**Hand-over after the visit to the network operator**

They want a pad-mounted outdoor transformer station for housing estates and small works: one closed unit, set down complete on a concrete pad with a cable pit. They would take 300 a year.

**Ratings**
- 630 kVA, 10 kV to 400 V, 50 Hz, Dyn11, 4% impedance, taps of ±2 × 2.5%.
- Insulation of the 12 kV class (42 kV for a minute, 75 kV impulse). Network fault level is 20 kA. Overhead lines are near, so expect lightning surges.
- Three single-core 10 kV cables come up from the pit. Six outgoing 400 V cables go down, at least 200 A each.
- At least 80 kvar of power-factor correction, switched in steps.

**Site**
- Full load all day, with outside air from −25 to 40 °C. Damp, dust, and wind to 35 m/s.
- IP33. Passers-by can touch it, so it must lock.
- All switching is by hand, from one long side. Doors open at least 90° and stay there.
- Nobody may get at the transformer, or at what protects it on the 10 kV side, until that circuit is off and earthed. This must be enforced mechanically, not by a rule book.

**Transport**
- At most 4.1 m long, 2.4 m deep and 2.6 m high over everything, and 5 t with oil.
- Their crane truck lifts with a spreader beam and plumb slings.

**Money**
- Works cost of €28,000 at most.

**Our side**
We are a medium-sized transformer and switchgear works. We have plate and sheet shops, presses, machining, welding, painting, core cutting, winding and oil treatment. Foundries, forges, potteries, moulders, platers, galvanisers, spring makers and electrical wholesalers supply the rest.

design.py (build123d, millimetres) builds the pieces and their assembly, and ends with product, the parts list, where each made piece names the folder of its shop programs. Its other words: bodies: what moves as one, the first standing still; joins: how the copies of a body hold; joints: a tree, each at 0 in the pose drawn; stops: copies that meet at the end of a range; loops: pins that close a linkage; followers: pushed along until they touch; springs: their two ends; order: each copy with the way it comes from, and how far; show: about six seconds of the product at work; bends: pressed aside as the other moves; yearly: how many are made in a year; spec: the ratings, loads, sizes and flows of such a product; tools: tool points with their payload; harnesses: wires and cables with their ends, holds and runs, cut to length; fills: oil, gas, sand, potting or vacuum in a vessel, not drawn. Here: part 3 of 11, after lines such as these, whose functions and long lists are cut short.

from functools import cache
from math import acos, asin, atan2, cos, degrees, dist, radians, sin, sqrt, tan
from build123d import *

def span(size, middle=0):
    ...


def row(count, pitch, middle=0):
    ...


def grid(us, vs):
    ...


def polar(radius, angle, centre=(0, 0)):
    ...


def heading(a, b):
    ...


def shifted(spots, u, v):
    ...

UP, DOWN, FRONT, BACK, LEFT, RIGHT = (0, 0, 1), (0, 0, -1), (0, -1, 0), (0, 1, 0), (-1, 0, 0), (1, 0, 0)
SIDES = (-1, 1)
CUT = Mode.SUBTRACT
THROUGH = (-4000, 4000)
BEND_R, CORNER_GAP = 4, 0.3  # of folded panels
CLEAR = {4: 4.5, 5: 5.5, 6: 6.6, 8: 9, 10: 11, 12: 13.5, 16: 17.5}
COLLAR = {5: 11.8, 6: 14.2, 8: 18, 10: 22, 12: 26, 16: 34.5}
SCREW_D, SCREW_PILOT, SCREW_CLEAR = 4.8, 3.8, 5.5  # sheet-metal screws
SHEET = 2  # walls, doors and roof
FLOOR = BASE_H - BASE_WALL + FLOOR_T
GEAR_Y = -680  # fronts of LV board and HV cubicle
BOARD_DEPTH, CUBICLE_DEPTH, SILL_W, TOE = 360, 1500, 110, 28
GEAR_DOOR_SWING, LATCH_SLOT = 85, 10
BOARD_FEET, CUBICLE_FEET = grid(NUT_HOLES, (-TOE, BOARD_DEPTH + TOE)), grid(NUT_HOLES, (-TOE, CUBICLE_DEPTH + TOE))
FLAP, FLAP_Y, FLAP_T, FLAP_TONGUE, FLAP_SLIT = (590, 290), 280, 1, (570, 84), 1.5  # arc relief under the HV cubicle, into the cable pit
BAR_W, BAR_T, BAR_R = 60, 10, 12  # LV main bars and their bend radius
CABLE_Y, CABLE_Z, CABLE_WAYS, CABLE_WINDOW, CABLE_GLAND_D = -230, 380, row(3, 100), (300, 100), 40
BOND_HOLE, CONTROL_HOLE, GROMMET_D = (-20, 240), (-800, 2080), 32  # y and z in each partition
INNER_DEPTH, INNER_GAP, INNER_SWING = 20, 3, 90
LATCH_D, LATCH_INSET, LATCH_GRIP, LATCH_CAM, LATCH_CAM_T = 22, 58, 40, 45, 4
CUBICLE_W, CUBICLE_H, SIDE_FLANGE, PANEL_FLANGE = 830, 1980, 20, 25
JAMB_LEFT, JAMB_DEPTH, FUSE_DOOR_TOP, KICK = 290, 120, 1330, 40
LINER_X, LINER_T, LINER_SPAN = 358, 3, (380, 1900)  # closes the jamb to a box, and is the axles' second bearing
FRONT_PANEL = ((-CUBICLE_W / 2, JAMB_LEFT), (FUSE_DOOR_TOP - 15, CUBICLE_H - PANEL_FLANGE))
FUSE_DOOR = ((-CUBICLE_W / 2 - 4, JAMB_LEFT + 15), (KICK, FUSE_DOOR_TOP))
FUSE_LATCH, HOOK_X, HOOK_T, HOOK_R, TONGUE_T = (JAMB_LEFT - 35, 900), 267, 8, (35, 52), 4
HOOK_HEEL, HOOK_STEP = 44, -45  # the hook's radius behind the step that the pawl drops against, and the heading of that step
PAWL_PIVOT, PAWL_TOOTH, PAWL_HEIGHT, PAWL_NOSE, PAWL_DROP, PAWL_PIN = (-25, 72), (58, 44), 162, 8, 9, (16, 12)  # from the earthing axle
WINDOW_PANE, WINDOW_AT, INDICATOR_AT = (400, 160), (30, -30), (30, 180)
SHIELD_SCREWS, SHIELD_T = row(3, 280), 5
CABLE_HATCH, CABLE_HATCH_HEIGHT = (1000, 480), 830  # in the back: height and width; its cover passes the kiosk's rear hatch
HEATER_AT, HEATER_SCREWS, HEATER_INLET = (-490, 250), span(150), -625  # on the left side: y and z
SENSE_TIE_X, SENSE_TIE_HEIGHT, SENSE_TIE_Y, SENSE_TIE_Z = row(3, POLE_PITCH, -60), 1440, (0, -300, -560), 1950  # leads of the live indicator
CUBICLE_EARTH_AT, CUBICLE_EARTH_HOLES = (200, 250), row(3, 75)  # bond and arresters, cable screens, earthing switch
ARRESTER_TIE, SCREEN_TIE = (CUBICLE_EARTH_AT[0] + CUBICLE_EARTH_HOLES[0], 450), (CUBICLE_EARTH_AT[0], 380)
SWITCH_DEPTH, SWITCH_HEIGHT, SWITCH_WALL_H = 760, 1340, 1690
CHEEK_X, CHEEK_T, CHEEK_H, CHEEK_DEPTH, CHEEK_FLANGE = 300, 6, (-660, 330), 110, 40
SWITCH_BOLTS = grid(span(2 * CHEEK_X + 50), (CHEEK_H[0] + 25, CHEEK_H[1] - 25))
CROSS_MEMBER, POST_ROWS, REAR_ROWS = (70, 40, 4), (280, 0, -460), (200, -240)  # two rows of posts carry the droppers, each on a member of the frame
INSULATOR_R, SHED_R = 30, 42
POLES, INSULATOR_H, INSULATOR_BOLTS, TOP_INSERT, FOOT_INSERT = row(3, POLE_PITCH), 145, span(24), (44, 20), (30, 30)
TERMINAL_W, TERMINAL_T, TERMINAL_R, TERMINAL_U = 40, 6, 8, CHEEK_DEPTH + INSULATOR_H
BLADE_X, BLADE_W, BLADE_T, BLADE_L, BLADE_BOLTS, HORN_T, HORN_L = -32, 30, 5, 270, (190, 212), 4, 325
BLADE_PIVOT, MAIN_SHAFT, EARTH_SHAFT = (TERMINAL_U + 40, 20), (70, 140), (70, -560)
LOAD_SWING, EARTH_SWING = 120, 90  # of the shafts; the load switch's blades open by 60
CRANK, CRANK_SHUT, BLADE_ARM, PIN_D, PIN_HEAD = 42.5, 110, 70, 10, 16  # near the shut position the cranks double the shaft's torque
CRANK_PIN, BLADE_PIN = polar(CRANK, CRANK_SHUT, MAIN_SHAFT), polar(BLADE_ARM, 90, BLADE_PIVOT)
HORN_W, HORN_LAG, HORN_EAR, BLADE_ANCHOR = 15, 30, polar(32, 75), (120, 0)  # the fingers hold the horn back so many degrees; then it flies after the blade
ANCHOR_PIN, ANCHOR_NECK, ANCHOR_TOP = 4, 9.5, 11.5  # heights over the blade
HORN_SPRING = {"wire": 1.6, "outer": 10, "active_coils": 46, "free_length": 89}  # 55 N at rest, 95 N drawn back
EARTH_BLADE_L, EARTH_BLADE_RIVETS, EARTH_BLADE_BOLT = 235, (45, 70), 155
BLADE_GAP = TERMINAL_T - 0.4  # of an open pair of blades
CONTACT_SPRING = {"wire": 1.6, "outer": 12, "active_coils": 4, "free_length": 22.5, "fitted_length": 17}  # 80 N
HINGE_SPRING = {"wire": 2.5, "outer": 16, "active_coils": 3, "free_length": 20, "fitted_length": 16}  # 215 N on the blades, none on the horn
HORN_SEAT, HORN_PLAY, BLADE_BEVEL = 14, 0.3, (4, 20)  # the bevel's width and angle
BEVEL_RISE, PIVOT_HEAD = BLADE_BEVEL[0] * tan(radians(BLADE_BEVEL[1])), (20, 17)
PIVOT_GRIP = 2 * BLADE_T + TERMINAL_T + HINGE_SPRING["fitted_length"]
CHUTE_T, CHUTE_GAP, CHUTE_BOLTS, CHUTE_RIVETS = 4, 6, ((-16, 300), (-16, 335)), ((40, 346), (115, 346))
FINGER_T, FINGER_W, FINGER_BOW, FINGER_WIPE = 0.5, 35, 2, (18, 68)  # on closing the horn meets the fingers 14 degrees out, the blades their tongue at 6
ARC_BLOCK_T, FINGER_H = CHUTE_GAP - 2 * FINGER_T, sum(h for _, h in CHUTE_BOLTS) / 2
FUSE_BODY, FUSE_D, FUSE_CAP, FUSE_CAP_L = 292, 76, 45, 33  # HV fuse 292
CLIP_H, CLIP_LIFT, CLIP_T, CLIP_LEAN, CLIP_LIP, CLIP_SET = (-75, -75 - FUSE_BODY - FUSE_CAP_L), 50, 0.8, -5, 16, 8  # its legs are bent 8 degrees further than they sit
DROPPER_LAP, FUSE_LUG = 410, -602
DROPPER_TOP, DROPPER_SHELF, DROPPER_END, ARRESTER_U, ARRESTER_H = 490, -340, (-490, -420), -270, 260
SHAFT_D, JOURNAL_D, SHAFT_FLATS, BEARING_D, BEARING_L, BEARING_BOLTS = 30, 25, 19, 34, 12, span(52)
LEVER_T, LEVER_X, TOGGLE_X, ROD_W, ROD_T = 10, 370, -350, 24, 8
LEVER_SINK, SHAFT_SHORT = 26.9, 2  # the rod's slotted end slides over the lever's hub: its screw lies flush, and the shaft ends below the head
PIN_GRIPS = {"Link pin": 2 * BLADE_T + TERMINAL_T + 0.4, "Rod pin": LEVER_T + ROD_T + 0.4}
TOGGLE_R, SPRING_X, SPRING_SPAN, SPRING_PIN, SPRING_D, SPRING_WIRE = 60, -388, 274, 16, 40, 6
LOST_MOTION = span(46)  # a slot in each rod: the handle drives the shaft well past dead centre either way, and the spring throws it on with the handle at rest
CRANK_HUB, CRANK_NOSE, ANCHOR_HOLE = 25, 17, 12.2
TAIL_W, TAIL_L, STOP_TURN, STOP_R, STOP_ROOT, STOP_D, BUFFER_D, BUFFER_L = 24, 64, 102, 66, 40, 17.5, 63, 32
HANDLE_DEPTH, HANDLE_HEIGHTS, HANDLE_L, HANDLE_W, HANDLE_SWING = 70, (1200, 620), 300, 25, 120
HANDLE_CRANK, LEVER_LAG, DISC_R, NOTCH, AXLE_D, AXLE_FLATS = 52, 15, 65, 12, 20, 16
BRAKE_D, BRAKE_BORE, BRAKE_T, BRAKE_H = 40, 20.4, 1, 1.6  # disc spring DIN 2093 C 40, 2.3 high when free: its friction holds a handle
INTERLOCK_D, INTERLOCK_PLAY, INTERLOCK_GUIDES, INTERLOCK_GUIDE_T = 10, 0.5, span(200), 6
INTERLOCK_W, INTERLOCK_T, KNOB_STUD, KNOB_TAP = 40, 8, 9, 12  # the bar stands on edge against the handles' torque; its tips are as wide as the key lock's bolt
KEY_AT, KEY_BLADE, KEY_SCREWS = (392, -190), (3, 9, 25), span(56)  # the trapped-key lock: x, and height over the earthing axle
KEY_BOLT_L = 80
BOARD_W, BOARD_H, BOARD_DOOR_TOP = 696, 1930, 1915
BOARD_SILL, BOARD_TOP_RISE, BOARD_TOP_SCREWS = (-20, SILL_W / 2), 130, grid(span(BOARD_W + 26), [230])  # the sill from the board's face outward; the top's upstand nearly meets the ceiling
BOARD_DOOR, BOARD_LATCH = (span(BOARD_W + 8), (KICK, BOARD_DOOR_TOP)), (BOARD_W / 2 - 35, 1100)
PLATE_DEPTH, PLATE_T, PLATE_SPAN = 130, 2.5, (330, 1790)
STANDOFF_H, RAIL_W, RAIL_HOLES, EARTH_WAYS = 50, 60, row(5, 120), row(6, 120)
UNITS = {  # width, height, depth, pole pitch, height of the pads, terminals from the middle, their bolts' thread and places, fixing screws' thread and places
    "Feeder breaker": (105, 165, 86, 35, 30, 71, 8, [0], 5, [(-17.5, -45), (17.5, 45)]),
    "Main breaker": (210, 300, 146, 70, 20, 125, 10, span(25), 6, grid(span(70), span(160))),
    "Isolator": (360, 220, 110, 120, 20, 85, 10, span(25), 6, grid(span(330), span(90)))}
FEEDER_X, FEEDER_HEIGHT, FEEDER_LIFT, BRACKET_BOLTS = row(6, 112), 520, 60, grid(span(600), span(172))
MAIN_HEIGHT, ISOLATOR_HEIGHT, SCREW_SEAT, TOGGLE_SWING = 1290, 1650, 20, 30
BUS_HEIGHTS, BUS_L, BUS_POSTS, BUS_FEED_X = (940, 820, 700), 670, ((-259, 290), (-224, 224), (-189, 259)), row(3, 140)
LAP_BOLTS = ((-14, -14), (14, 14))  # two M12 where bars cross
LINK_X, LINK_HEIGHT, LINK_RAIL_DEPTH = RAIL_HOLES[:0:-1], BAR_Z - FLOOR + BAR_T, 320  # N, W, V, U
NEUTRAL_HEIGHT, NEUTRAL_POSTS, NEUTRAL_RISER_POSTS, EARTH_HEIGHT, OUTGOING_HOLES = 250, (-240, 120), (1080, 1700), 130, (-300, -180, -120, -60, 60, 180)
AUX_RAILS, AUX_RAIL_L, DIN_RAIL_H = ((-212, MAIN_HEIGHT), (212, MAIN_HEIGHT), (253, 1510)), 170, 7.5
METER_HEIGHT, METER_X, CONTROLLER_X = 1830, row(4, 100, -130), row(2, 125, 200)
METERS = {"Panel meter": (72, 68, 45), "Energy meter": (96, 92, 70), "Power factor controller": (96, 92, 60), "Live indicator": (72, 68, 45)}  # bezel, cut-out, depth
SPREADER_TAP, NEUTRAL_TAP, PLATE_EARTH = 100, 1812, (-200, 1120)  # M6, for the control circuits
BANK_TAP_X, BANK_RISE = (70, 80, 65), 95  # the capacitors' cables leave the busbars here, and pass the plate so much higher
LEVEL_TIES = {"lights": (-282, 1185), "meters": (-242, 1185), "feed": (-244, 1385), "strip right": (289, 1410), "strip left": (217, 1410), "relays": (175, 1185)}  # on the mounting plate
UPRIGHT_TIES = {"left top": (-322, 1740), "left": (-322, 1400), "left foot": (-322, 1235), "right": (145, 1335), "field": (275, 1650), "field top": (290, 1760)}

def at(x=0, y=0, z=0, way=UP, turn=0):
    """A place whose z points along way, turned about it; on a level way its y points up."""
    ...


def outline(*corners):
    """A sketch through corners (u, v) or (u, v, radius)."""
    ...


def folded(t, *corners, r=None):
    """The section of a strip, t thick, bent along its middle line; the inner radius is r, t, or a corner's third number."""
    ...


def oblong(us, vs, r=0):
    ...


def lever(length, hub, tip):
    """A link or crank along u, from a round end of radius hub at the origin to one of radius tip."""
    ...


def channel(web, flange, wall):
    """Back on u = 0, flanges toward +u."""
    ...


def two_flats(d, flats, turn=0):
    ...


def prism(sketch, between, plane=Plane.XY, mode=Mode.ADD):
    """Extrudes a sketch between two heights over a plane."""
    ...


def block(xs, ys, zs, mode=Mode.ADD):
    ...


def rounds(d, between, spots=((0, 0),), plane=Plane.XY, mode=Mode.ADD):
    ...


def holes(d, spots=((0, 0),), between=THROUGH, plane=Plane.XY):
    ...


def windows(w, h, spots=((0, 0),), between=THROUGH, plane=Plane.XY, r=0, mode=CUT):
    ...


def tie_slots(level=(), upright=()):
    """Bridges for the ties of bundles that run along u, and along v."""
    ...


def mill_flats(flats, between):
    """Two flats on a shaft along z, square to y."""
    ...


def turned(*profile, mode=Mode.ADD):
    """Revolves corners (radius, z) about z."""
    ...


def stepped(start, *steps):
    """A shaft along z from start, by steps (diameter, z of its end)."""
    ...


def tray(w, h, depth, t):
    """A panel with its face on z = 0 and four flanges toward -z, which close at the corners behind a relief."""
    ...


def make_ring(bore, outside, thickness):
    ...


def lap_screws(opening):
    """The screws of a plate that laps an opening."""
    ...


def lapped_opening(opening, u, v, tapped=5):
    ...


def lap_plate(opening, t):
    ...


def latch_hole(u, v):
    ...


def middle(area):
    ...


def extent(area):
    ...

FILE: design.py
CROSS_PANELS = {  # height of the panel, its screws along each end flange, and where its copies stand
    "Cubicle sill": (SILL_W, (-15, -40), [Rot(90, 0, 0), Pos(0, 0, -CUBICLE_DEPTH) * Rot(90, 0, 180)]),
    "Cubicle top": (CUBICLE_DEPTH, row(3, 680), [Pos(0, CUBICLE_H, -CUBICLE_DEPTH / 2) * Rot(-90, 0, 0)]),
    "Cubicle back": (CUBICLE_H - 2 * PANEL_FLANGE, row(3, 840), [Pos(0, CUBICLE_H / 2, -CUBICLE_DEPTH) * Rot(0, 180, 0)]),
    "Switch wall": (SWITCH_WALL_H, row(3, 780), [Pos(0, SWITCH_WALL_H / 2, -SWITCH_DEPTH)]),
    "Arrester rail": (80, span(40), [Pos(0, SWITCH_HEIGHT + DROPPER_SHELF - TERMINAL_T / 2 - ARRESTER_H, ARRESTER_U - SWITCH_DEPTH) * Rot(-90, 0, 0)])}
SCREW_LINE = -15  # behind a panel's face
JAMB_SCREWS, FRONT_SCREWS = (150, *span(260, sum(HANDLE_HEIGHTS) / 2), CUBICLE_H - 150), span(500)


def cross_panel(name):
    height, screws, _ = CROSS_PANELS[name]
    tray(CUBICLE_W, height, PANEL_FLANGE, SHEET)
    holes(SCREW_PILOT, grid(screws, [SCREW_LINE]), plane=Plane.YZ)


def side_screws(side):
    """Height and z of the screws through a side panel."""
    across = [(place * Pos(0, y, SCREW_LINE)).position for _, screws, places in CROSS_PANELS.values() for place in places for y in screws]
    return [(p.Y, p.Z) for p in across] + grid(JAMB_SCREWS if side > 0 else [middle(FRONT_PANEL)[1] + y for y in FRONT_SCREWS], [SCREW_LINE])


def cubicle_side(side):
    def flat(spots):
        return [(side * (z + CUBICLE_DEPTH / 2), y - CUBICLE_H / 2) for y, z in spots]

    def inside(spots):
        return flat([(z - FLOOR, GEAR_Y - y) for y, z in spots])

    with BuildPart() as panel:
        tray(CUBICLE_DEPTH, CUBICLE_H, SIDE_FLANGE, SHEET)
        holes(SCREW_CLEAR, flat(side_screws(side)))
        if side < 0:
            windows(CABLE_WINDOW[0] + 40, CABLE_WINDOW[1] + 40, inside([(CABLE_Y, CABLE_Z)]), r=15)
            holes(50, inside([BOND_HOLE]))
            holes(GROMMET_D, inside([(HEATER_INLET, HEATER_AT[1])]))
            holes(SCREW_PILOT, inside(shifted(grid(HEATER_SCREWS, [0]), *HEATER_AT)))
            tie_slots(inside(grid(SENSE_TIE_Y, [SENSE_TIE_Z])))
    return panel.part


def make_cubicle_left_side():
    return cubicle_side(-1)


def make_cubicle_right_side():
    return cubicle_side(1)


def make_cubicle_sill():
    with BuildPart() as sill:
        cross_panel("Cubicle sill")
        holes(CLEAR[12], [(x, TOE) for x, _ in CUBICLE_FEET[::2]])
    return sill.part


def make_cubicle_top():
    with BuildPart() as top:
        cross_panel("Cubicle top")
    return top.part


def make_cubicle_back():
    level = CABLE_HATCH_HEIGHT - CUBICLE_H / 2
    with BuildPart() as back:
        cross_panel("Cubicle back")
        windows(*CABLE_HATCH[::-1], [(0, level)], r=8)
        holes(SCREW_PILOT, [(v, level + u) for u, v in lap_screws(CABLE_HATCH)])
    return back.part


def make_cable_cover():
    with BuildPart() as cover:
        lap_plate(CABLE_HATCH, SHEET)
    return cover.part


def make_relief_flap():
    """An arc in the cubicle folds its three soft tongues down, and the gas leaves into the cable pit."""
    w, h = FLAP_TONGUE
    with BuildPart() as flap:
        lap_plate(FLAP, FLAP_T)
        for y in row(3, h + 10):
            windows(w + FLAP_SLIT, FLAP_SLIT, [(0, y + h / 2)])
            windows(FLAP_SLIT, h, grid(span(w), [y]))
    return flap.part


def make_switch_wall():
    level = SWITCH_HEIGHT - SWITCH_WALL_H / 2
    with BuildPart() as wall:
        cross_panel("Switch wall")
        block(span(CUBICLE_W - 2 * SHEET), (SWITCH_WALL_H / 2 - SHEET, SWITCH_WALL_H / 2), (-PANEL_FLANGE, -SIDE_FLANGE), CUT)  # the droppers pass behind the top flange
        holes(CLEAR[10], shifted(SWITCH_BOLTS, 0, level) + shifted(grid(CUBICLE_EARTH_HOLES, [-SWITCH_WALL_H / 2]), *CUBICLE_EARTH_AT))
        holes(CLEAR[12], shifted(grid(POLES, REAR_ROWS), 0, level))
        tie_slots(grid(SENSE_TIE_X, [SENSE_TIE_HEIGHT - SWITCH_WALL_H / 2]), shifted([ARRESTER_TIE, SCREEN_TIE], 0, -SWITCH_WALL_H / 2))
    return wall.part


def make_arrester_rail():
    with BuildPart() as rail:
        cross_panel("Arrester rail")
        holes(CLEAR[10], grid(POLES, [0]))
    return rail.part


def make_cubicle_front():
    w, h = extent(FRONT_PANEL)
    with BuildPart() as panel:
        tray(w, h, PANEL_FLANGE, SHEET)
        holes(SCREW_PILOT, grid(FRONT_SCREWS, [SCREW_LINE]), (-w, 0), Plane.YZ)
        holes(SCREW_PILOT, grid(SHIELD_SCREWS, [SCREW_LINE]), (0, h), Plane.XZ)
        lapped_opening(WINDOW_PANE, *WINDOW_AT, SCREW_PILOT)
        windows(68, 68, [INDICATOR_AT])  # cutout for a bezel of 72
    return panel.part


def make_window_pane():
    with BuildPart() as pane:
        lap_plate(WINDOW_PANE, SHIELD_T)
    return pane.part


def make_hand_shield():
    """Roofs the fuses right back to their terminals, below the incoming contacts."""
    with BuildPart() as shield:
        prism(oblong(span(extent(FRONT_PANEL)[0] - 12), (-8, SWITCH_DEPTH + SCREW_LINE - TERMINAL_U - 25), 5), (0, SHIELD_T))
        holes(SCREW_CLEAR, grid(SHIELD_SCREWS, [0]))
    return shield.part


def axle_holes():
    holes(32, grid(HANDLE_HEIGHTS, [-HANDLE_DEPTH]), (0, LINER_X), Plane.YZ)
    holes(PAWL_PIN[0], [(HANDLE_HEIGHTS[1] + PAWL_PIVOT[1], PAWL_PIVOT[0] - HANDLE_DEPTH)], (0, LINER_X), Plane.YZ)


def make_cubicle_jamb():
    left, right, lean = JAMB_LEFT + SHEET / 2, CUBICLE_W / 2 - SHEET / 2, radians(HANDLE_SWING / 2)
    slot = 2 * (HANDLE_DEPTH * tan(lean) + HANDLE_W / 2 / cos(lean))  # its ends stop the handles
    with BuildPart() as jamb:
        prism(folded(SHEET, (left, -JAMB_DEPTH), (left, -SHEET / 2), (right, -SHEET / 2), (right, -2 * PANEL_FLANGE), r=BEND_R), (PANEL_FLANGE - CUBICLE_H, -PANEL_FLANGE), Plane.XZ)
        windows(LEVER_T + 1.5, slot, grid([LEVER_X], HANDLE_HEIGHTS))
        windows(11, NOTCH + 14, [(LEVER_X, sum(HANDLE_HEIGHTS) / 2)], r=5)
        axle_holes()
        holes(SCREW_PILOT, grid(JAMB_SCREWS, [SCREW_LINE]), span(4, right), Plane.YZ)
        holes(20.5, [(KEY_AT[0], HANDLE_HEIGHTS[1] + KEY_AT[1])])
        holes(CLEAR[6], shifted(grid([0], KEY_SCREWS), KEY_AT[0], HANDLE_HEIGHTS[1] + KEY_AT[1]))
        windows(80, LATCH_SLOT, [(FUSE_LATCH[1], INNER_DEPTH - LATCH_GRIP + 0.1 - LATCH_SLOT / 2)], span(4, left), Plane.YZ)
    return jamb.part


def make_jamb_liner():
    right, back = LINER_X - LINER_T / 2, LINER_T / 2 - JAMB_DEPTH
    with BuildPart() as liner:
        prism(folded(LINER_T, (right, -SHEET), (right, back), (JAMB_LEFT + SHEET, back), r=BEND_R), [-h for h in LINER_SPAN], Plane.XZ)
        axle_holes()
    return liner.part


def make_fuse_door():
    with BuildPart() as leaf:
        tray(*extent(FUSE_DOOR), INNER_DEPTH, SHEET)
        latch_hole(*(a - b for a, b in zip(FUSE_LATCH, middle(FUSE_DOOR))))
    return leaf.part


def make_door_tongue():
    """The hook of the earthing handle lies in its notch until the fuses are earthed."""
    with BuildPart() as tongue:
        prism(oblong((-14, 17), (SHEET - INNER_DEPTH - HANDLE_DEPTH, 13 - HOOK_R[0]), 1), span(TONGUE_T))
        block((-14, HOOK_T / 2 + 2), (-HOOK_R[1] - 1, 1 - HOOK_R[0]), span(TONGUE_T), CUT)
    return tongue.part


def make_door_hook():
    with BuildPart() as hook:
        rounds(2 * HOOK_R[1], span(HOOK_T))
        prism(outline((0, 0), polar(100, HOOK_STEP), polar(100, HOOK_STEP - 70)), THROUGH, mode=CUT)
        rounds(2 * HOOK_HEEL, span(HOOK_T))
        holes(2 * HOOK_R[0])
        prism(outline((0, 0), *[polar(100, a) for a in (45, 115, 185, 255)]), THROUGH, mode=CUT)
        prism(Rot(0, 0, 34) * oblong((0, HOOK_R[0] + 4), span(14)), span(HOOK_T))
        rounds(34, span(HOOK_T))
        prism(two_flats(AXLE_D + 0.1, AXLE_FLATS + 0.2), THROUGH, mode=CUT)
    return hook.part


def make_door_pawl():
    """The shut fuse door holds it up by its nose. With the door open it drops behind the hook's step, and the earthing switch stays shut."""
    nose = (HANDLE_DEPTH + INNER_DEPTH - SHEET - PAWL_NOSE, PAWL_HEIGHT)
    (u, h), clear = PAWL_PIVOT, HOOK_R[1] + 5
    claw = [(u, h - 10), polar(clear, 85), polar(clear, PAWL_TOOTH[0]), *[polar(HOOK_HEEL + 0.33, a) for a in PAWL_TOOTH], polar(clear + 17, PAWL_TOOTH[1]), polar(clear + 22, 75), (u, h + 12)]
    with BuildPart() as pawl:
        prism(Rot(0, 0, PAWL_DROP) * outline(*shifted(claw, -u, -h)), span(HOOK_T))
        prism(Rot(0, 0, heading(PAWL_PIVOT, nose)) * lever(dist(PAWL_PIVOT, nose), 15, PAWL_NOSE), span(HOOK_T))
        holes(PAWL_PIN[1] + 0.3)
    return pawl.part


def make_pawl_pin():
    grip = HOOK_T / 2 + 0.2
    with BuildPart() as pin:
        stepped(HOOK_X - LINER_X, (PAWL_PIN[0], -grip), (PAWL_PIN[1], grip), (8, grip + 1.05), (PAWL_PIN[1], grip + 4))
    return pin.part


def make_key_lock():
    """Its bolt can enter the earthing handle's disc only when the transformer is earthed; only then does the key turn and come out."""
    x, top = LEVER_X - KEY_AT[0], -KEY_AT[1] - DISC_R - 5
    with BuildPart() as case:
        block((x - 10, 15), span(76), (-HANDLE_DEPTH - 14, -SHEET))
        block((x - 10, 15), (0, top), span(28, -HANDLE_DEPTH))
        rounds(20, (-SHEET, 6))
        holes(KEY_BLADE[1] + 0.7, between=(6 - KEY_BLADE[2], 6))
        holes(INTERLOCK_D + 0.2, [(x, -HANDLE_DEPTH)], (-top, KEY_BOLT_L + INTERLOCK_PLAY - top - 5), Plane.XZ)
        holes(6, grid([0], KEY_SCREWS), (-14, 0))
    return case.part


def make_key_lock_bolt():
    with BuildPart() as bolt:
        rounds(INTERLOCK_D, (-KEY_BOLT_L, 0))
        chamfer(bolt.edges().sort_by(Axis.Z)[-1], 1)
    return bolt.part


def make_interlock_key():
    with BuildPart() as key:
        block(span(KEY_BLADE[0]), span(KEY_BLADE[1]), (6 - KEY_BLADE[2], 0))
        stepped(-4, (KEY_BLADE[1] + 0.5, 6), (14, 10))
        prism(oblong(span(28), (10, 34), 6), span(4), Plane.YZ)
        holes(6, [(0, 27)], plane=Plane.YZ)
    return key.part


def make_axle_collar():
    with BuildPart() as collar:
        rounds(34, span(HOOK_T))
        prism(two_flats(AXLE_D + 0.1, AXLE_FLATS + 0.2), THROUGH, mode=CUT)
    return collar.part


def panel_meter(bezel, cutout, depth):
    with BuildPart() as case:
        block(span(bezel), span(bezel), (0, 6))
        windows(0.8 * bezel, 0.6 * bezel, [(0, 0.08 * bezel)], (5.5, 6))
        block(span(cutout - 0.6), span(cutout - 0.6), (-depth, 0))
        prism(outline(*[(s * (cutout / 2 + u), v) for s, u, v in ((-1, 0.5, -SHEET), (-1, -0.3, -9), (1, -0.3, -9), (1, 0.5, -SHEET))]), span(12), Plane.XZ)  # catches
        windows(2, 30, grid(span(cutout - 5), [0]), (-depth, 0))
    return case.part


def make_live_indicator():
    return panel_meter(*METERS["Live indicator"])


def make_heater():
    with BuildPart() as heater:
        block(span(170), span(70), (0, 4))
        windows(120, 3, grid([0], row(7, 11)), (4, 40), mode=Mode.ADD)
        holes(SCREW_CLEAR, grid(HEATER_SCREWS, [0]))
    return heater.part


def make_cubicle_earth_bar():
    with BuildPart() as bar:
        block((CUBICLE_EARTH_HOLES[0] - 20, CUBICLE_EARTH_HOLES[-1] + 20), span(TERMINAL_W), (0, TERMINAL_T))
        holes(CLEAR[10], grid(CUBICLE_EARTH_HOLES, [0]))
    return bar.part


# ======== Load switch and earthing switch; flat parts lie in the plane of u and h, their z points left

PIVOTS = [(SWITCH_DEPTH - HANDLE_DEPTH, height - SWITCH_HEIGHT) for height in HANDLE_HEIGHTS]
DRIVES = {  # shaft, handle pivot, swing of the shaft, 1 as drawn closed or -1 open, middle heading of the toggle crank
    "Load": (MAIN_SHAFT, PIVOTS[0], LOAD_SWING, 1, 80), "Earthing": (EARTH_SHAFT, PIVOTS[1], EARTH_SWING, -1, 265)}


def lever_length(drive):
    """Its pin travels as far as the handle's."""
    return HANDLE_CRANK * sin(radians(HANDLE_SWING / 2)) / sin(radians(DRIVES[drive][2] / 2))


def crank_heading(drive, swing):
    """Of the crank at either end of a rod, if it swings so far."""
    *_, sense, centre = DRIVES[drive]
    return centre % 180 - LEVER_LAG + sense * swing / 2


def rod_ends(drive):
    shaft, pivot, swing, *_ = DRIVES[drive]
    return polar(HANDLE_CRANK, crank_heading(drive, HANDLE_SWING), pivot), polar(lever_length(drive), crank_heading(drive, swing), shaft)


def spring_ends(drive):
    """Anchor and crank pin: the spring passes dead centre at half swing, and throws the shaft to either end."""
    shaft, _, swing, sense, centre = DRIVES[drive]
    along, aside = polar(TOGGLE_R, swing / 2)
    return polar(sqrt(SPRING_SPAN ** 2 - aside ** 2) - along, centre + 180, shaft), polar(TOGGLE_R, centre + sense * swing / 2, shaft)


def stop_spot(drive):
    """One buffer ends the toggle crank's swing both ways."""
    shaft, _, swing, sense, centre = DRIVES[drive]
    return polar(STOP_R, centre + sense * (swing / 2 + STOP_TURN), shaft)


def switch_cheek(side):
    with BuildPart() as cheek:
        prism(folded(CHEEK_T, (0, CHEEK_DEPTH), (0, CHEEK_T / 2), (side * CHEEK_FLANGE, CHEEK_T / 2)), [-h for h in CHEEK_H], Plane.XZ)
        holes(CLEAR[10], [(x - side * CHEEK_X, h) for x, h in SWITCH_BOLTS if x * side > 0])
        for u, h in (MAIN_SHAFT, EARTH_SHAFT):  # the shafts drop in from the front
            holes(BEARING_D + 0.2, [(h, u)], plane=Plane.YZ)
            block(span(CHEEK_T), span(JOURNAL_D + 1, h), (u, CHEEK_DEPTH), CUT)
            holes(6, [(h + dh, u) for dh in BEARING_BOLTS], plane=Plane.YZ)
        if side < 0:
            holes(ANCHOR_HOLE, [spot[::-1] for drive in DRIVES for spot in (spring_ends(drive)[0], stop_spot(drive))], plane=Plane.YZ)
    return cheek.part


def make_left_switch_cheek():
    return switch_cheek(-1)


def make_right_switch_cheek():
    return switch_cheek(1)


def make_switch_cross_member():
    with BuildPart() as member:
        prism(Rot(0, 0, -90) * channel(*CROSS_MEMBER), span(2 * CHEEK_X - CHEEK_T), Plane.YZ)
        holes(CLEAR[12], grid(POLES, [0]))
    return member.part


def insert(d, length):
    """A waist keys it into the resin."""
    with BuildPart() as blank:
        stepped(0, (d, length - 12), (d - 4, length - 7), (d, length))
    return blank.part


def make_post_top_insert():
    blank = insert(*TOP_INSERT)
    with BuildPart() as piece:
        add(blank)
        holes(8, grid([0], INSULATOR_BOLTS), (0, 14))
    return piece.part


def make_post_foot_insert():
    blank = insert(*FOOT_INSERT)
    with BuildPart() as piece:
        add(blank)
        holes(12, between=(0, 23))
    return piece.part


def ribbed_post(height, *radius):
    sheds = [(r, z + dz, *radius) for z in row(4, 29, INSULATOR_H / 2) for r, dz in ((INSULATOR_R, -6), (SHED_R, -2.5), (SHED_R, 2.5), (INSULATOR_R, 6))]
    turned((0, 0), (INSULATOR_R, 0), *sheds, (INSULATOR_R, height, *radius), (0, height))


def make_post_insulator():
    inserts = [insert(*FOOT_INSERT), at(0, 0, INSULATOR_H, DOWN) * insert(*TOP_INSERT)]
    with BuildPart() as insulator:
        ribbed_post(INSULATOR_H - 1, 2)  # the terminal bears on the insert
        add(inserts, mode=CUT)
    return insulator.part


def make_dropper_post():
    with BuildPart() as insulator:
        ribbed_post(INSULATOR_H)
        holes(12, between=(0, 22))
        holes(10, between=(INSULATOR_H - 18, INSULATOR_H))
    return insulator.part


def make_sensing_post():
    """A capacitor cast into it feeds the live indicator."""
    return make_dropper_post()


def terminal(length, root, tongue, height):
    """A bar on a post, with a tongue bent up at its left edge for the twin blades to grip."""
    knee = TERMINAL_T + TERMINAL_R + 2
    block(span(TERMINAL_W), length, (0, TERMINAL_T))
    prism(folded(TERMINAL_T, (0, TERMINAL_T / 2), (BLADE_X, TERMINAL_T / 2), (BLADE_X, knee), r=TERMINAL_R), [-h for h in root], Plane.XZ)
    prism(outline((tongue[0], knee), (tongue[1], knee), (tongue[1], height, 8), (tongue[0], height, 8)), span(TERMINAL_T, BLADE_X), Plane.YZ)
    holes(CLEAR[8], grid([0], INSULATOR_BOLTS))


def make_fixed_contact():
    with BuildPart() as bar:
        terminal((-30, DROPPER_LAP + 20 - POST_ROWS[0]), (-30, 85), (-30, 85), 52)
        holes(CLEAR[12], [(0, DROPPER_LAP - POST_ROWS[0])])
        holes(6, [(BLADE_PIVOT[1] + h - POST_ROWS[0], BLADE_PIVOT[0] + u - TERMINAL_U) for u, h in CHUTE_BOLTS], plane=Plane.YZ)
    return bar.part


def make_hinge_contact():
    with BuildPart() as bar:
        terminal((CLIP_H[0] - 20, 45), (-5, 45), (-5, 45), 58)
        holes(8, [(0, CLIP_H[0])])
        holes(10.2, [(BLADE_PIVOT[1], BLADE_PIVOT[0] - TERMINAL_U)], plane=Plane.YZ)
    return bar.part


def make_fuse_terminal():
    clip, lug = CLIP_H[1] - POST_ROWS[2], FUSE_LUG - POST_ROWS[2]
    with BuildPart() as bar:
        terminal((lug - 18, clip + 20), (-70, -30), (EARTH_SHAFT[1] - POST_ROWS[2] - BLADE_W / 2, -30), 52)
        holes(8, [(0, clip)])
        holes(12, [(0, lug)])
    return bar.part


def make_fuse_clip():
    """HV clips 292: each jaw wraps a quarter of the cap and is drawn 0.2 closer; its lip leads the cap in."""
    grip, centre = FUSE_CAP / 2 - 0.2, (0, CLIP_LIFT)
    heel, nose = (polar(grip + CLIP_T / 2, a, centre) for a in span(90, CLIP_LEAN))
    knee, throat = polar(3.5, CLIP_LEAN - 135, heel), polar(4, CLIP_LEAN + 135, nose)
    half = [(knee[0], CLIP_T / 2), knee, (*polar((grip + CLIP_T / 2) * sqrt(2), CLIP_LEAN, centre), grip), throat, polar(CLIP_LIP, 45 - CLIP_LEAN, throat)]
    with BuildPart() as clip:
        prism(folded(CLIP_T, *[(-u, *rest) for u, *rest in half[::-1]], *half, r=2), span(28), Plane.XZ)
        holes(CLEAR[8])
    return clip.part


def make_hv_fuse():
    with BuildPart() as fuse:
        stepped(-FUSE_BODY / 2 - FUSE_CAP_L, (FUSE_CAP, -FUSE_BODY / 2), (FUSE_D, FUSE_BODY / 2), (FUSE_CAP, FUSE_BODY / 2 + FUSE_CAP_L))
    return fuse.part


def flat_bar(ends, w, t, *drilled):
    """A bar along u with rounded corners; drilled: (diameter, places along it)."""
    with BuildPart() as bar:
        prism(oblong(ends, span(w), min(w / 4, 6)), span(t))
        for d, spots in drilled:
            holes(d, grid(spots, [0]))
    return bar.part


def bevelled(bar):
    """Both long edges of a blade's inner face lead the tongue in."""
    with BuildPart() as blade:
        add(bar)
        for s in SIDES:
            prism(outline((s * (BLADE_W / 2 - BLADE_BEVEL[0]), -BLADE_T / 2), (s * BLADE_W / 2, -BLADE_T / 2), (s * BLADE_W / 2, BEVEL_RISE - BLADE_T / 2)), THROUGH, Plane.YZ, CUT)
    return blade.part


def switch_blade_blank():
    return flat_bar((-BLADE_W / 2, BLADE_L), BLADE_W, BLADE_T, (PIN_D + 0.2, (0, BLADE_ARM)), (ANCHOR_PIN, BLADE_ANCHOR[:1]), (CLEAR[6], BLADE_BOLTS))


def make_switch_blade():
    return bevelled(switch_blade_blank())

def make_blade_spacer(thickness=BLADE_GAP):
    return flat_bar((BLADE_BOLTS[0] - 10, BLADE_BOLTS[1] + 10), 22, thickness, (CLEAR[6], BLADE_BOLTS))


def make_arcing_horn():
    """Turns freely on the pivot pin's shoulder, as far as the link pin's head has room in its slot; it passes behind the blade's bolts."""
    edge, slot, ear = HORN_W / 2, PIN_HEAD + 0.4, (dist(HORN_EAR, (0, 0)), heading((0, 0), HORN_EAR))
    near, far, play = COLLAR[6] / 2 + 1, COLLAR[6] / 2 + 1 + HORN_W, degrees((slot - PIN_HEAD) / BLADE_ARM)
    with BuildSketch(mode=Mode.PRIVATE) as shape:
        with BuildLine(mode=Mode.PRIVATE):
            track = CenterArc((0, 0), BLADE_ARM, -play / 2, play - HORN_LAG)
        add(outline((0, -12), (*polar(98, -44), 12), (96, near, 4), (226, near, 8), (256, -edge, 20), (HORN_L, -edge, 4), (HORN_L, edge, 4), (260, edge, 8), (230, far, 20), (0, far)))
        add(Rot(0, 0, ear[1]) * lever(ear[0], BLADE_W / 2, 6))
        SlotArc(track, slot, mode=CUT)
    with BuildPart() as horn:
        prism(shape.sketch, span(HORN_T))
        holes(HORN_SEAT + 0.2)
        holes(ANCHOR_PIN, [HORN_EAR])
    return horn.part


def make_blade_pivot_pin():
    """Its shoulder bears on the blade through the horn; the nut seats on the shank and so sets the hinge spring."""
    with BuildPart() as pin:
        stepped(-PIVOT_GRIP - 11, (8, -PIVOT_GRIP - 2), (6.2, -PIVOT_GRIP), (PIN_D, 0), (HORN_SEAT, HORN_T + HORN_PLAY), (PIVOT_HEAD[0], HORN_T + HORN_PLAY + 4))
        mill_flats(PIVOT_HEAD[1], (HORN_T + HORN_PLAY, HORN_T + HORN_PLAY + 4))
    return pin.part


def make_hinge_spring():
    return make_ring(HINGE_SPRING["outer"] - 2 * HINGE_SPRING["wire"], HINGE_SPRING["outer"], HINGE_SPRING["fitted_length"])


def anchor_pin(length):
    with BuildPart() as pin:
        stepped(ANCHOR_TOP - length, (ANCHOR_PIN, ANCHOR_NECK - 0.9), (2.8, ANCHOR_NECK + 0.9), (ANCHOR_PIN, ANCHOR_TOP))
    return pin.part


def make_blade_anchor_pin():
    return anchor_pin(16)


def make_horn_anchor_pin():
    return anchor_pin(12)


def make_horn_spring():
    return make_ring(HORN_SPRING["outer"] - 2 * HORN_SPRING["wire"], HORN_SPRING["outer"], dist(HORN_EAR, BLADE_ANCHOR) - ANCHOR_PIN)


def earthing_blade_blank():
    return flat_bar((EARTH_BLADE_RIVETS[0] - 15, EARTH_BLADE_L), BLADE_W, BLADE_T, (8.2, EARTH_BLADE_RIVETS), (CLEAR[6], [EARTH_BLADE_BOLT]))


def make_earthing_blade():
    return bevelled(earthing_blade_blank())


def make_earthing_spacer():
    return make_ring(CLEAR[6], 16, BLADE_GAP)


def make_contact_spring():
    return make_ring(CONTACT_SPRING["outer"] - 2 * CONTACT_SPRING["wire"], CONTACT_SPRING["outer"], CONTACT_SPRING["fitted_length"])


def make_chute_cheek():
    """The arc frees gas from the two cheeks, which puts it out."""
    with BuildPart() as cheek:
        prism(outline((-25, 287), (0, 287), (80, 276), (165, 238, 3), (165, 320, 10), (130, 355, 10), (-25, 355)), span(CHUTE_T))
        holes(CLEAR[6], CHUTE_BOLTS)
        holes(4.1, CHUTE_RIVETS)
    return cheek.part


def make_chute_rim():
    with BuildPart() as rim:
        prism(outline((-7, 337), (122, 337, 10), (165, 294), (165, 320, 10), (130, 355, 10), (-7, 355)), span(CHUTE_GAP))
        holes(4.1, CHUTE_RIVETS)
    return rim.part


def make_arcing_contact():
    with BuildPart() as contact:
        prism(oblong((-25, -7.5), (287, 355), 2), span(ARC_BLOCK_T))
        holes(CLEAR[6], CHUTE_BOLTS)
    return contact.part


def make_arcing_finger():
    """A bowed leaf; two of them wipe the horn, so that the arc is drawn inside the chute."""
    root, (first, last), ramp = (-25, -7.5), FINGER_WIPE, 10
    with BuildPart() as finger:
        prism(folded(FINGER_T, (root[0], 0), (first - ramp, 0), (first, -FINGER_BOW), (last, -FINGER_BOW), (last + ramp, -0.1), r=2), span(FINGER_W), Plane.XZ)
        prism(oblong(root, span(FINGER_W + 22), 2), span(FINGER_T))
        holes(CLEAR[6], shifted(CHUTE_BOLTS, 0, -FINGER_H))
    return finger.part


def make_push_link():
    length = dist(CRANK_PIN, BLADE_PIN)
    with BuildPart() as link:
        prism(lever(length, 13, 13), span(BLADE_T))
        holes(PIN_D + 0.1, [(0, 0), (length, 0)])
    return link.part


def drive_rod(drive):
    slot, bore = [dist(*rod_ends(drive)) + end for end in LOST_MOTION], PIN_D + 0.1
    with BuildPart() as rod:
        prism(lever(slot[1], ROD_W / 2, ROD_W / 2), span(ROD_T))
        holes(bore)
        prism(oblong((slot[0] - bore / 2, slot[1] + bore / 2), span(bore), bore / 2), THROUGH, mode=CUT)
    return rod.part


def make_load_rod():
    return drive_rod("Load")


def make_earthing_rod():
    return drive_rod("Earthing")


def clip_pin(grip):
    with BuildPart() as pin:
        stepped(-grip - 4, (PIN_D - 0.1, -grip - 1.05), (8, -grip), (PIN_D - 0.1, 0), (PIN_HEAD, 3))
    return pin.part


def make_link_pin():
    return clip_pin(PIN_GRIPS["Link pin"])


def make_rod_pin():
    return clip_pin(PIN_GRIPS["Rod pin"])


def make_switch_shaft():
    right, left, shoulder = SHAFT_SHORT - LEVER_X - LEVER_T / 2, LEVER_T / 2 - TOGGLE_X - 0.3, CHEEK_X + CHEEK_T / 2 - BEARING_L - 0.3
    with BuildPart() as shaft:
        stepped(right, (JOURNAL_D - 0.08, -shoulder), (SHAFT_D, shoulder), (JOURNAL_D - 0.08, left))
        mill_flats(SHAFT_FLATS, (left, left - LEVER_T + 0.3))
        holes(12, between=(left, left - 26))
        mill_flats(SHAFT_FLATS, (right, right + LEVER_T - SHAFT_SHORT))
        with Locations(at(0, 0, right, DOWN)):
            CounterSinkHole(6, LEVER_SINK / 2 - SHAFT_SHORT + 0.3, 30, 90)
    return shaft.part


def make_shaft_bearing():
    with BuildPart() as bush:
        stepped(-BEARING_L, (BEARING_D, 0), (70, 5))
        holes(JOURNAL_D)
        holes(CLEAR[6], grid([0], BEARING_BOLTS))
    return bush.part


def make_switch_crank():
    with BuildPart() as crank:
        prism(lever(CRANK, 24, 13), span(BLADE_T))
        holes(SHAFT_D + 0.1)
        holes(PIN_D + 0.1, [(CRANK, 0)])
    return crank.part


def make_earthing_lug():
    with BuildPart() as lug:
        prism(lever(EARTH_BLADE_RIVETS[1], 24, 14), span(TERMINAL_T))
        holes(SHAFT_D + 0.1)
        holes(8.2, grid(EARTH_BLADE_RIVETS, [0]))
    return lug.part


def shaft_lever(length, pin, flats_turn=0):
    with BuildPart() as arm:
        prism(lever(length, CRANK_HUB, CRANK_NOSE), span(LEVER_T))
        prism(two_flats(JOURNAL_D + 0.1, SHAFT_FLATS + 0.1, flats_turn), THROUGH, mode=CUT)
        holes(pin, [(length, 0)])
    return arm.part


def toggle_crank(swing):
    """Its two tails straddle the buffer: one strikes it at each end of the swing."""
    arm, aside = shaft_lever(TOGGLE_R, 12.2), degrees(asin((TAIL_W + BUFFER_D) / 2 / STOP_R))
    with BuildPart() as crank:
        add(arm)
        for turn in (STOP_TURN - aside, STOP_TURN + aside + swing):
            prism(Rot(0, 0, turn) * oblong((JOURNAL_D / 2 + 2, TAIL_L), span(TAIL_W), 5), span(LEVER_T))
    return crank.part


def make_toggle_crank():
    return toggle_crank(LOAD_SWING)


def make_earthing_toggle_crank():
    return toggle_crank(EARTH_SWING)


def drive_lever(drive):
    blank = shaft_lever(lever_length(drive), PIN_D + 0.1, LEVER_LAG)
    with BuildPart() as arm:
        add(blank)
        with Locations(at(0, 0, -LEVER_T / 2, DOWN)):
            CounterSinkHole(6, LEVER_SINK / 2, counter_sink_angle=90)
    return arm.part


def make_load_lever():
    return drive_lever("Load")


def make_earthing_lever():
    return drive_lever("Earthing")


def spring_post(spigot, root, reach):
    """Grooved for the spring's hook."""
    with BuildPart() as pin:
        stepped(-spigot, (12, 0), (root, reach - 22), (SPRING_PIN, reach - 3.5), (SPRING_PIN - 3, reach + 3.5), (SPRING_PIN, reach + 21))
    return pin.part


def make_toggle_pin():
    return spring_post(LEVER_T, 20, TOGGLE_X - LEVER_T / 2 - SPRING_X)


def make_spring_anchor():
    return spring_post(CHEEK_T, 25, -CHEEK_X - CHEEK_T / 2 - SPRING_X)


def make_shaft_stop():
    seat = span(BUFFER_L, -TOGGLE_X - CHEEK_X - CHEEK_T / 2)
    with BuildPart() as pin:
        stepped(-CHEEK_T, (12, 0), (STOP_ROOT, seat[0]), (STOP_D, seat[1]))
        chamfer(pin.edges().sort_by(Axis.Z)[-1], 1)
    return pin.part


def make_stop_buffer():
    return make_ring(STOP_D - 0.5, BUFFER_D, BUFFER_L)


def make_toggle_spring():
    return make_ring(SPRING_D - 2 * SPRING_WIRE, SPRING_D, SPRING_SPAN - SPRING_PIN)


def switch_handle(drive, *notches):
    sense = DRIVES[drive][3]
    with BuildPart() as handle:
        rounds(2 * DISC_R, span(LEVER_T))
        prism(Rot(0, 0, sense * HANDLE_SWING / 2) * lever(HANDLE_L, HANDLE_W / 2, HANDLE_W / 2), span(LEVER_T))
        for notch in notches:
            prism(Rot(0, 0, notch) * oblong((DISC_R - NOTCH, DISC_R + 1), span(INTERLOCK_D + 1)), THROUGH, mode=CUT)
        prism(two_flats(AXLE_D + 0.1, AXLE_FLATS + 0.1), THROUGH, mode=CUT)
        with Locations(at(0, 0, -LEVER_T / 2, DOWN)):
            CounterSinkHole(5, 11.2, counter_sink_angle=90)
        holes(PIN_D + 0.1, [polar(HANDLE_CRANK, crank_heading(drive, HANDLE_SWING))])
        holes(10, [polar(HANDLE_L, sense * HANDLE_SWING / 2)])
    return handle.part


def make_load_handle():
    """Its notch faces the interlock bar only when the switch is open."""
    return switch_handle("Load", HANDLE_SWING - 90)


def make_earthing_handle():
    """One notch takes the interlock bar; the other faces the key lock's bolt only when the switch is shut."""
    return switch_handle("Earthing", 90, 270 - HANDLE_SWING)


def make_handle_knob():
    with BuildPart() as knob:
        turned((0, -LEVER_T), (5, -LEVER_T), (5, 0), (10, 0), (22, 14, 12), (18, 38, 14), (0, 38))
    return knob.part


def make_handle_axle():
    end = LEVER_X - HOOK_X + HOOK_T / 2 - 0.3
    with BuildPart() as axle:
        rounds(AXLE_D - 0.08, (-1, end))
        mill_flats(AXLE_FLATS, (-1, LEVER_T / 2))
        with Locations(at(0, 0, -1, DOWN)):
            CounterSinkHole(5, 7.5, 26, 90)
        mill_flats(AXLE_FLATS, (end - HOOK_T + 0.3, end))
        holes(10, between=(end - 24, end))
    return axle.part


def make_axle_tube():
    return make_ring(AXLE_D, 32, LEVER_X - LEVER_T / 2 - BRAKE_H - HOOK_X - HOOK_T / 2)


def make_handle_brake():
    with BuildPart() as spring:
        turned((BRAKE_D / 2, 0), (BRAKE_D / 2, BRAKE_T), (BRAKE_BORE / 2, BRAKE_H), (BRAKE_BORE / 2, BRAKE_H - BRAKE_T))
    return spring.part


def make_interlock_bar():
    length = HANDLE_HEIGHTS[0] - HANDLE_HEIGHTS[1] - 2 * DISC_R + NOTCH - INTERLOCK_PLAY
    neck = length / 2 - NOTCH - 1
    quarter = [(INTERLOCK_W / 2, neck - (INTERLOCK_W - INTERLOCK_D) / 2), (INTERLOCK_D / 2, neck, 2), (INTERLOCK_D / 2, length / 2, 1)]
    half = quarter + [(-u, *rest) for u, *rest in quarter[::-1]]
    with BuildPart() as bar:
        prism(outline(*half, *[(-u, -h, *r) for u, h, *r in half]), span(INTERLOCK_T), Plane.YZ)
        holes(5, between=(INTERLOCK_W / 2 - KNOB_TAP, INTERLOCK_W / 2), plane=Plane.XZ)
    return bar.part


def make_interlock_knob():
    with BuildPart() as knob:
        stepped(INTERLOCK_W / 2 - KNOB_STUD, (5, INTERLOCK_W / 2), (INTERLOCK_D, HANDLE_DEPTH + 25))
        chamfer(knob.edges().sort_by(Axis.Z)[-1], 1)
    return knob.part


def make_interlock_guide():
    """Also a rib, which carries the rods' pull from the liner to the jamb's screwed flange."""
    left, right, face = LINER_X - LEVER_X, CUBICLE_W / 2 - SHEET - LEVER_X, SHEET - HANDLE_DEPTH
    with BuildPart() as guide:
        prism(outline((left, face), (right, face, BEND_R + 1), (right, 2 * PANEL_FLANGE - HANDLE_DEPTH), (10, 28, 8), (left, 28)), span(INTERLOCK_GUIDE_T))
        windows(INTERLOCK_T + 0.6, INTERLOCK_W + 0.6)
    return guide.part


def make_dropper_bar():
    """From the fixed contact over the wall and down to arrester and cable lug."""
    front, rear = TERMINAL_U + 1.5 * TERMINAL_T, -SHEET - INSULATOR_H - TERMINAL_T / 2
    with BuildPart() as bar:
        prism(folded(TERMINAL_T, (front, DROPPER_LAP - 20), (front, DROPPER_TOP), (rear, DROPPER_TOP), (rear, DROPPER_SHELF), (DROPPER_END[0], DROPPER_SHELF), DROPPER_END, r=TERMINAL_R), span(TERMINAL_W))
        holes(CLEAR[12], [(DROPPER_LAP, 0)], span(10, front), Plane.YZ)
        holes(CLEAR[10], grid(REAR_ROWS, [0]), plane=Plane.YZ)
        holes(CLEAR[10], [(ARRESTER_U, 0)], plane=Plane.XZ)
        holes(CLEAR[12], [(DROPPER_END[1] + 20, 0)], plane=Plane.YZ)  # bar end 40
    return bar.part


def make_surge_arrester():
    sheds = [corner for z in row(6, 36, ARRESTER_H / 2) for corner in ((26, z - 4), (48, z - 6), (48, z - 3), (26, z + 6))]
    with BuildPart() as body:
        turned((0, 0), (26, 0), *sheds, (26, ARRESTER_H, 3), (0, ARRESTER_H))
        holes(10, between=(0, 20))
        holes(10, between=(ARRESTER_H - 20, ARRESTER_H))
    return body.part


# ======== LV board

def board_side(side):
    with BuildPart() as panel:
        tray(BOARD_DEPTH, BOARD_H, SIDE_FLANGE, SHEET)
        holes(SCREW_PILOT, [(side * (BOARD_DEPTH / 2 - y), BOARD_W / 2 - x) for x, y in BOARD_TOP_SCREWS[1:]], (-BOARD_H, 0), Plane.XZ)
        if side > 0:
            windows(LATCH_SLOT, 80, [(BOARD_DEPTH / 2 + INNER_DEPTH - LATCH_GRIP + 0.1 - LATCH_SLOT / 2, BOARD_LATCH[1] - BOARD_H / 2)])
    return panel.part


def make_board_left_side():
    return board_side(-1)


def make_board_right_side():
    return board_side(1)


def make_board_sill():
    with BuildPart() as sill:
        tray(BOARD_W, BOARD_SILL[1] - BOARD_SILL[0], PANEL_FLANGE, SHEET)
        holes(CLEAR[12], [(x, TOE - sum(BOARD_SILL) / 2) for x, _ in BOARD_FEET[::2]])
    return sill.part


def make_board_top():
    """Shuts the incoming links off from the front; the control cables leave through its notch."""
    with BuildPart() as top:
        prism(folded(SHEET, (10, SHEET / 2), (BOARD_DEPTH, SHEET / 2), (BOARD_DEPTH, BOARD_TOP_RISE), r=BEND_R), span(BOARD_W + 2 * SIDE_FLANGE), Plane.YZ)
        windows(2 * SIDE_FLANGE + 50, 130, [(BOARD_W / 2, PLATE_DEPTH - 5)], r=10)
        holes(SCREW_CLEAR, BOARD_TOP_SCREWS)
    return top.part


def make_board_rail():
    with BuildPart() as rail:
        tray(BOARD_W, RAIL_W, PANEL_FLANGE, PLATE_T)
        holes(CLEAR[10], grid(RAIL_HOLES + EARTH_WAYS, [0]))
    return rail.part


def bus_posts():
    return [(x, height) for xs, height in zip(BUS_POSTS, BUS_HEIGHTS) for x in xs]


def bank_taps(rise=0):
    return [(x, height + rise) for x, height in zip(BANK_TAP_X, BUS_HEIGHTS)]


def rail_screws(length):
    return grid(span(length - 20), [0])


def make_mounting_plate():
    with BuildPart() as plate:
        tray(BOARD_W, PLATE_SPAN[1] - PLATE_SPAN[0], PANEL_FLANGE, PLATE_T)
        for d, spots in ((CLEAR[10], bus_posts() + grid(LINK_X[:1], NEUTRAL_RISER_POSTS)),
                         (6, shifted(BRACKET_BOLTS, 0, FEEDER_HEIGHT) + shifted(UNITS["Main breaker"][-1], 0, MAIN_HEIGHT) + shifted(UNITS["Isolator"][-1], 0, ISOLATOR_HEIGHT) + [PLATE_EARTH]),
                         (5, [spot for rail in AUX_RAILS for spot in shifted(rail_screws(AUX_RAIL_L), *rail)]), (GROMMET_D, bank_taps(BANK_RISE))):
            holes(d, shifted(spots, 0, -sum(PLATE_SPAN) / 2))
        tie_slots(*[shifted(ties.values(), 0, -sum(PLATE_SPAN) / 2) for ties in (LEVEL_TIES, UPRIGHT_TIES)])
    return plate.part


def make_feeder_bracket():
    half = [(70, FEEDER_LIFT - SHEET / 2), (70, SHEET / 2), (98, SHEET / 2)]
    with BuildPart() as bracket:
        prism(folded(SHEET, *[(-u, v) for u, v in half[::-1]], *half, r=BEND_R), span(BOARD_W - 16), Plane.YZ)
        holes(CLEAR[6], BRACKET_BOLTS)
        holes(5, [spot for x in FEEDER_X for spot in shifted(UNITS["Feeder breaker"][-1], x, 0)])
    return bracket.part


def make_board_door():
    down = -middle(BOARD_DOOR)[1]
    with BuildPart() as leaf:
        tray(*extent(BOARD_DOOR), INNER_DEPTH, SHEET)
        windows(50, 66, grid(FEEDER_X, [FEEDER_HEIGHT + down]), r=3)
        windows(110, 120, [(0, MAIN_HEIGHT + down)], r=3)
        holes(120, [(0, ISOLATOR_HEIGHT + down)])
        windows(68, 68, grid(METER_X, [METER_HEIGHT + down]))  # cutout for bezel 72
        windows(92, 92, grid(CONTROLLER_X, [METER_HEIGHT + down]))  # cutout for bezel 96
        latch_hole(BOARD_LATCH[0], BOARD_LATCH[1] + down)
    return leaf.part


def make_panel_meter():
    return panel_meter(*METERS["Panel meter"])


def make_energy_meter():
    return panel_meter(*METERS["Energy meter"])


def make_power_factor_controller():
    return panel_meter(*METERS["Power factor controller"])


def unit_terminals(name, ends=SIDES):
    _, _, _, pitch, _, reach_y, _, bolts, _, _ = UNITS[name]
    return [(x + dx, s * reach_y) for s in ends for x in row(3, pitch) for dx in bolts]


def unit_case(name):
    w, h, depth, pitch, pad, reach_y, bolt, _, screw, screws = UNITS[name]
    prism(oblong(span(w), span(h), 3), (0, depth))
    windows(min(0.8 * pitch, BAR_W + 6), 4 * (h / 2 - reach_y), grid(row(3, pitch), span(h)), (pad, depth))
    holes(bolt, unit_terminals(name), (pad - 17, pad))
    holes(CLEAR[screw], screws)
    holes(2 * screw, screws, (SCREW_SEAT, depth))


def breaker(name):
    w, _, depth = UNITS[name][:3]
    with BuildPart() as case:
        unit_case(name)
        block(span(w / 7 + 1), span(w / 2.5), (depth - 26, depth), CUT)
        rounds(4, span(w / 7 + 1), [(0, depth - 16)], Plane.YZ)
    return case.part


def toggle(name):
    w = UNITS[name][0]
    with BuildPart() as dolly:
        prism(Rot(0, 0, 90 - TOGGLE_SWING / 2) * lever(20 + w / 6, 8, 5), span(w / 7), Plane.YZ)
        holes(4.1, plane=Plane.YZ)
    return dolly.part


def make_feeder_breaker():
    return breaker("Feeder breaker")


def make_feeder_toggle():
    return toggle("Feeder breaker")


def make_main_breaker():
    return breaker("Main breaker")


def make_main_toggle():
    return toggle("Main breaker")


def make_isolator():
    nose = UNITS["Main breaker"][2]
    with BuildPart() as case:
        unit_case("Isolator")
        stepped(UNITS["Isolator"][2], (100, nose - 6), (126, nose))
        holes(14.1, between=(nose - 30, nose))
    return case.part


def make_isolator_handle():
    with BuildPart() as handle:
        stepped(-30, (14, 0), (50, 14))
        prism(oblong((-28, 52), (14, 42), 8), span(20), Plane.YZ)
    return handle.part


def make_bar_insulator():
    with BuildPart() as insulator:
        rounds(40, (0, STANDOFF_H))
        prism(outline(*[polar(25, 45 * k) for k in range(8)]), span(20, STANDOFF_H / 2))
        holes(10, between=(0, 17.5))
        holes(10, between=(STANDOFF_H - 17.5, STANDOFF_H))
    return insulator.part


def branch_x(phase):
    return [x + (phase - 1) * UNITS["Feeder breaker"][3] for x in FEEDER_X]


def busbar(phase):
    with BuildPart() as bar:
        block(span(BUS_L), span(BAR_W), (0, BAR_T))
        holes(8, grid(branch_x(phase), [0]))
        holes(CLEAR[10], grid((*BUS_POSTS[phase], BANK_TAP_X[phase]), [0]))
        holes(CLEAR[12], shifted(LAP_BOLTS, BUS_FEED_X[phase], 0))
    return bar.part


def make_busbar_u():
    return busbar(0)


def make_busbar_v():
    return busbar(1)


def make_busbar_w():
    return busbar(2)
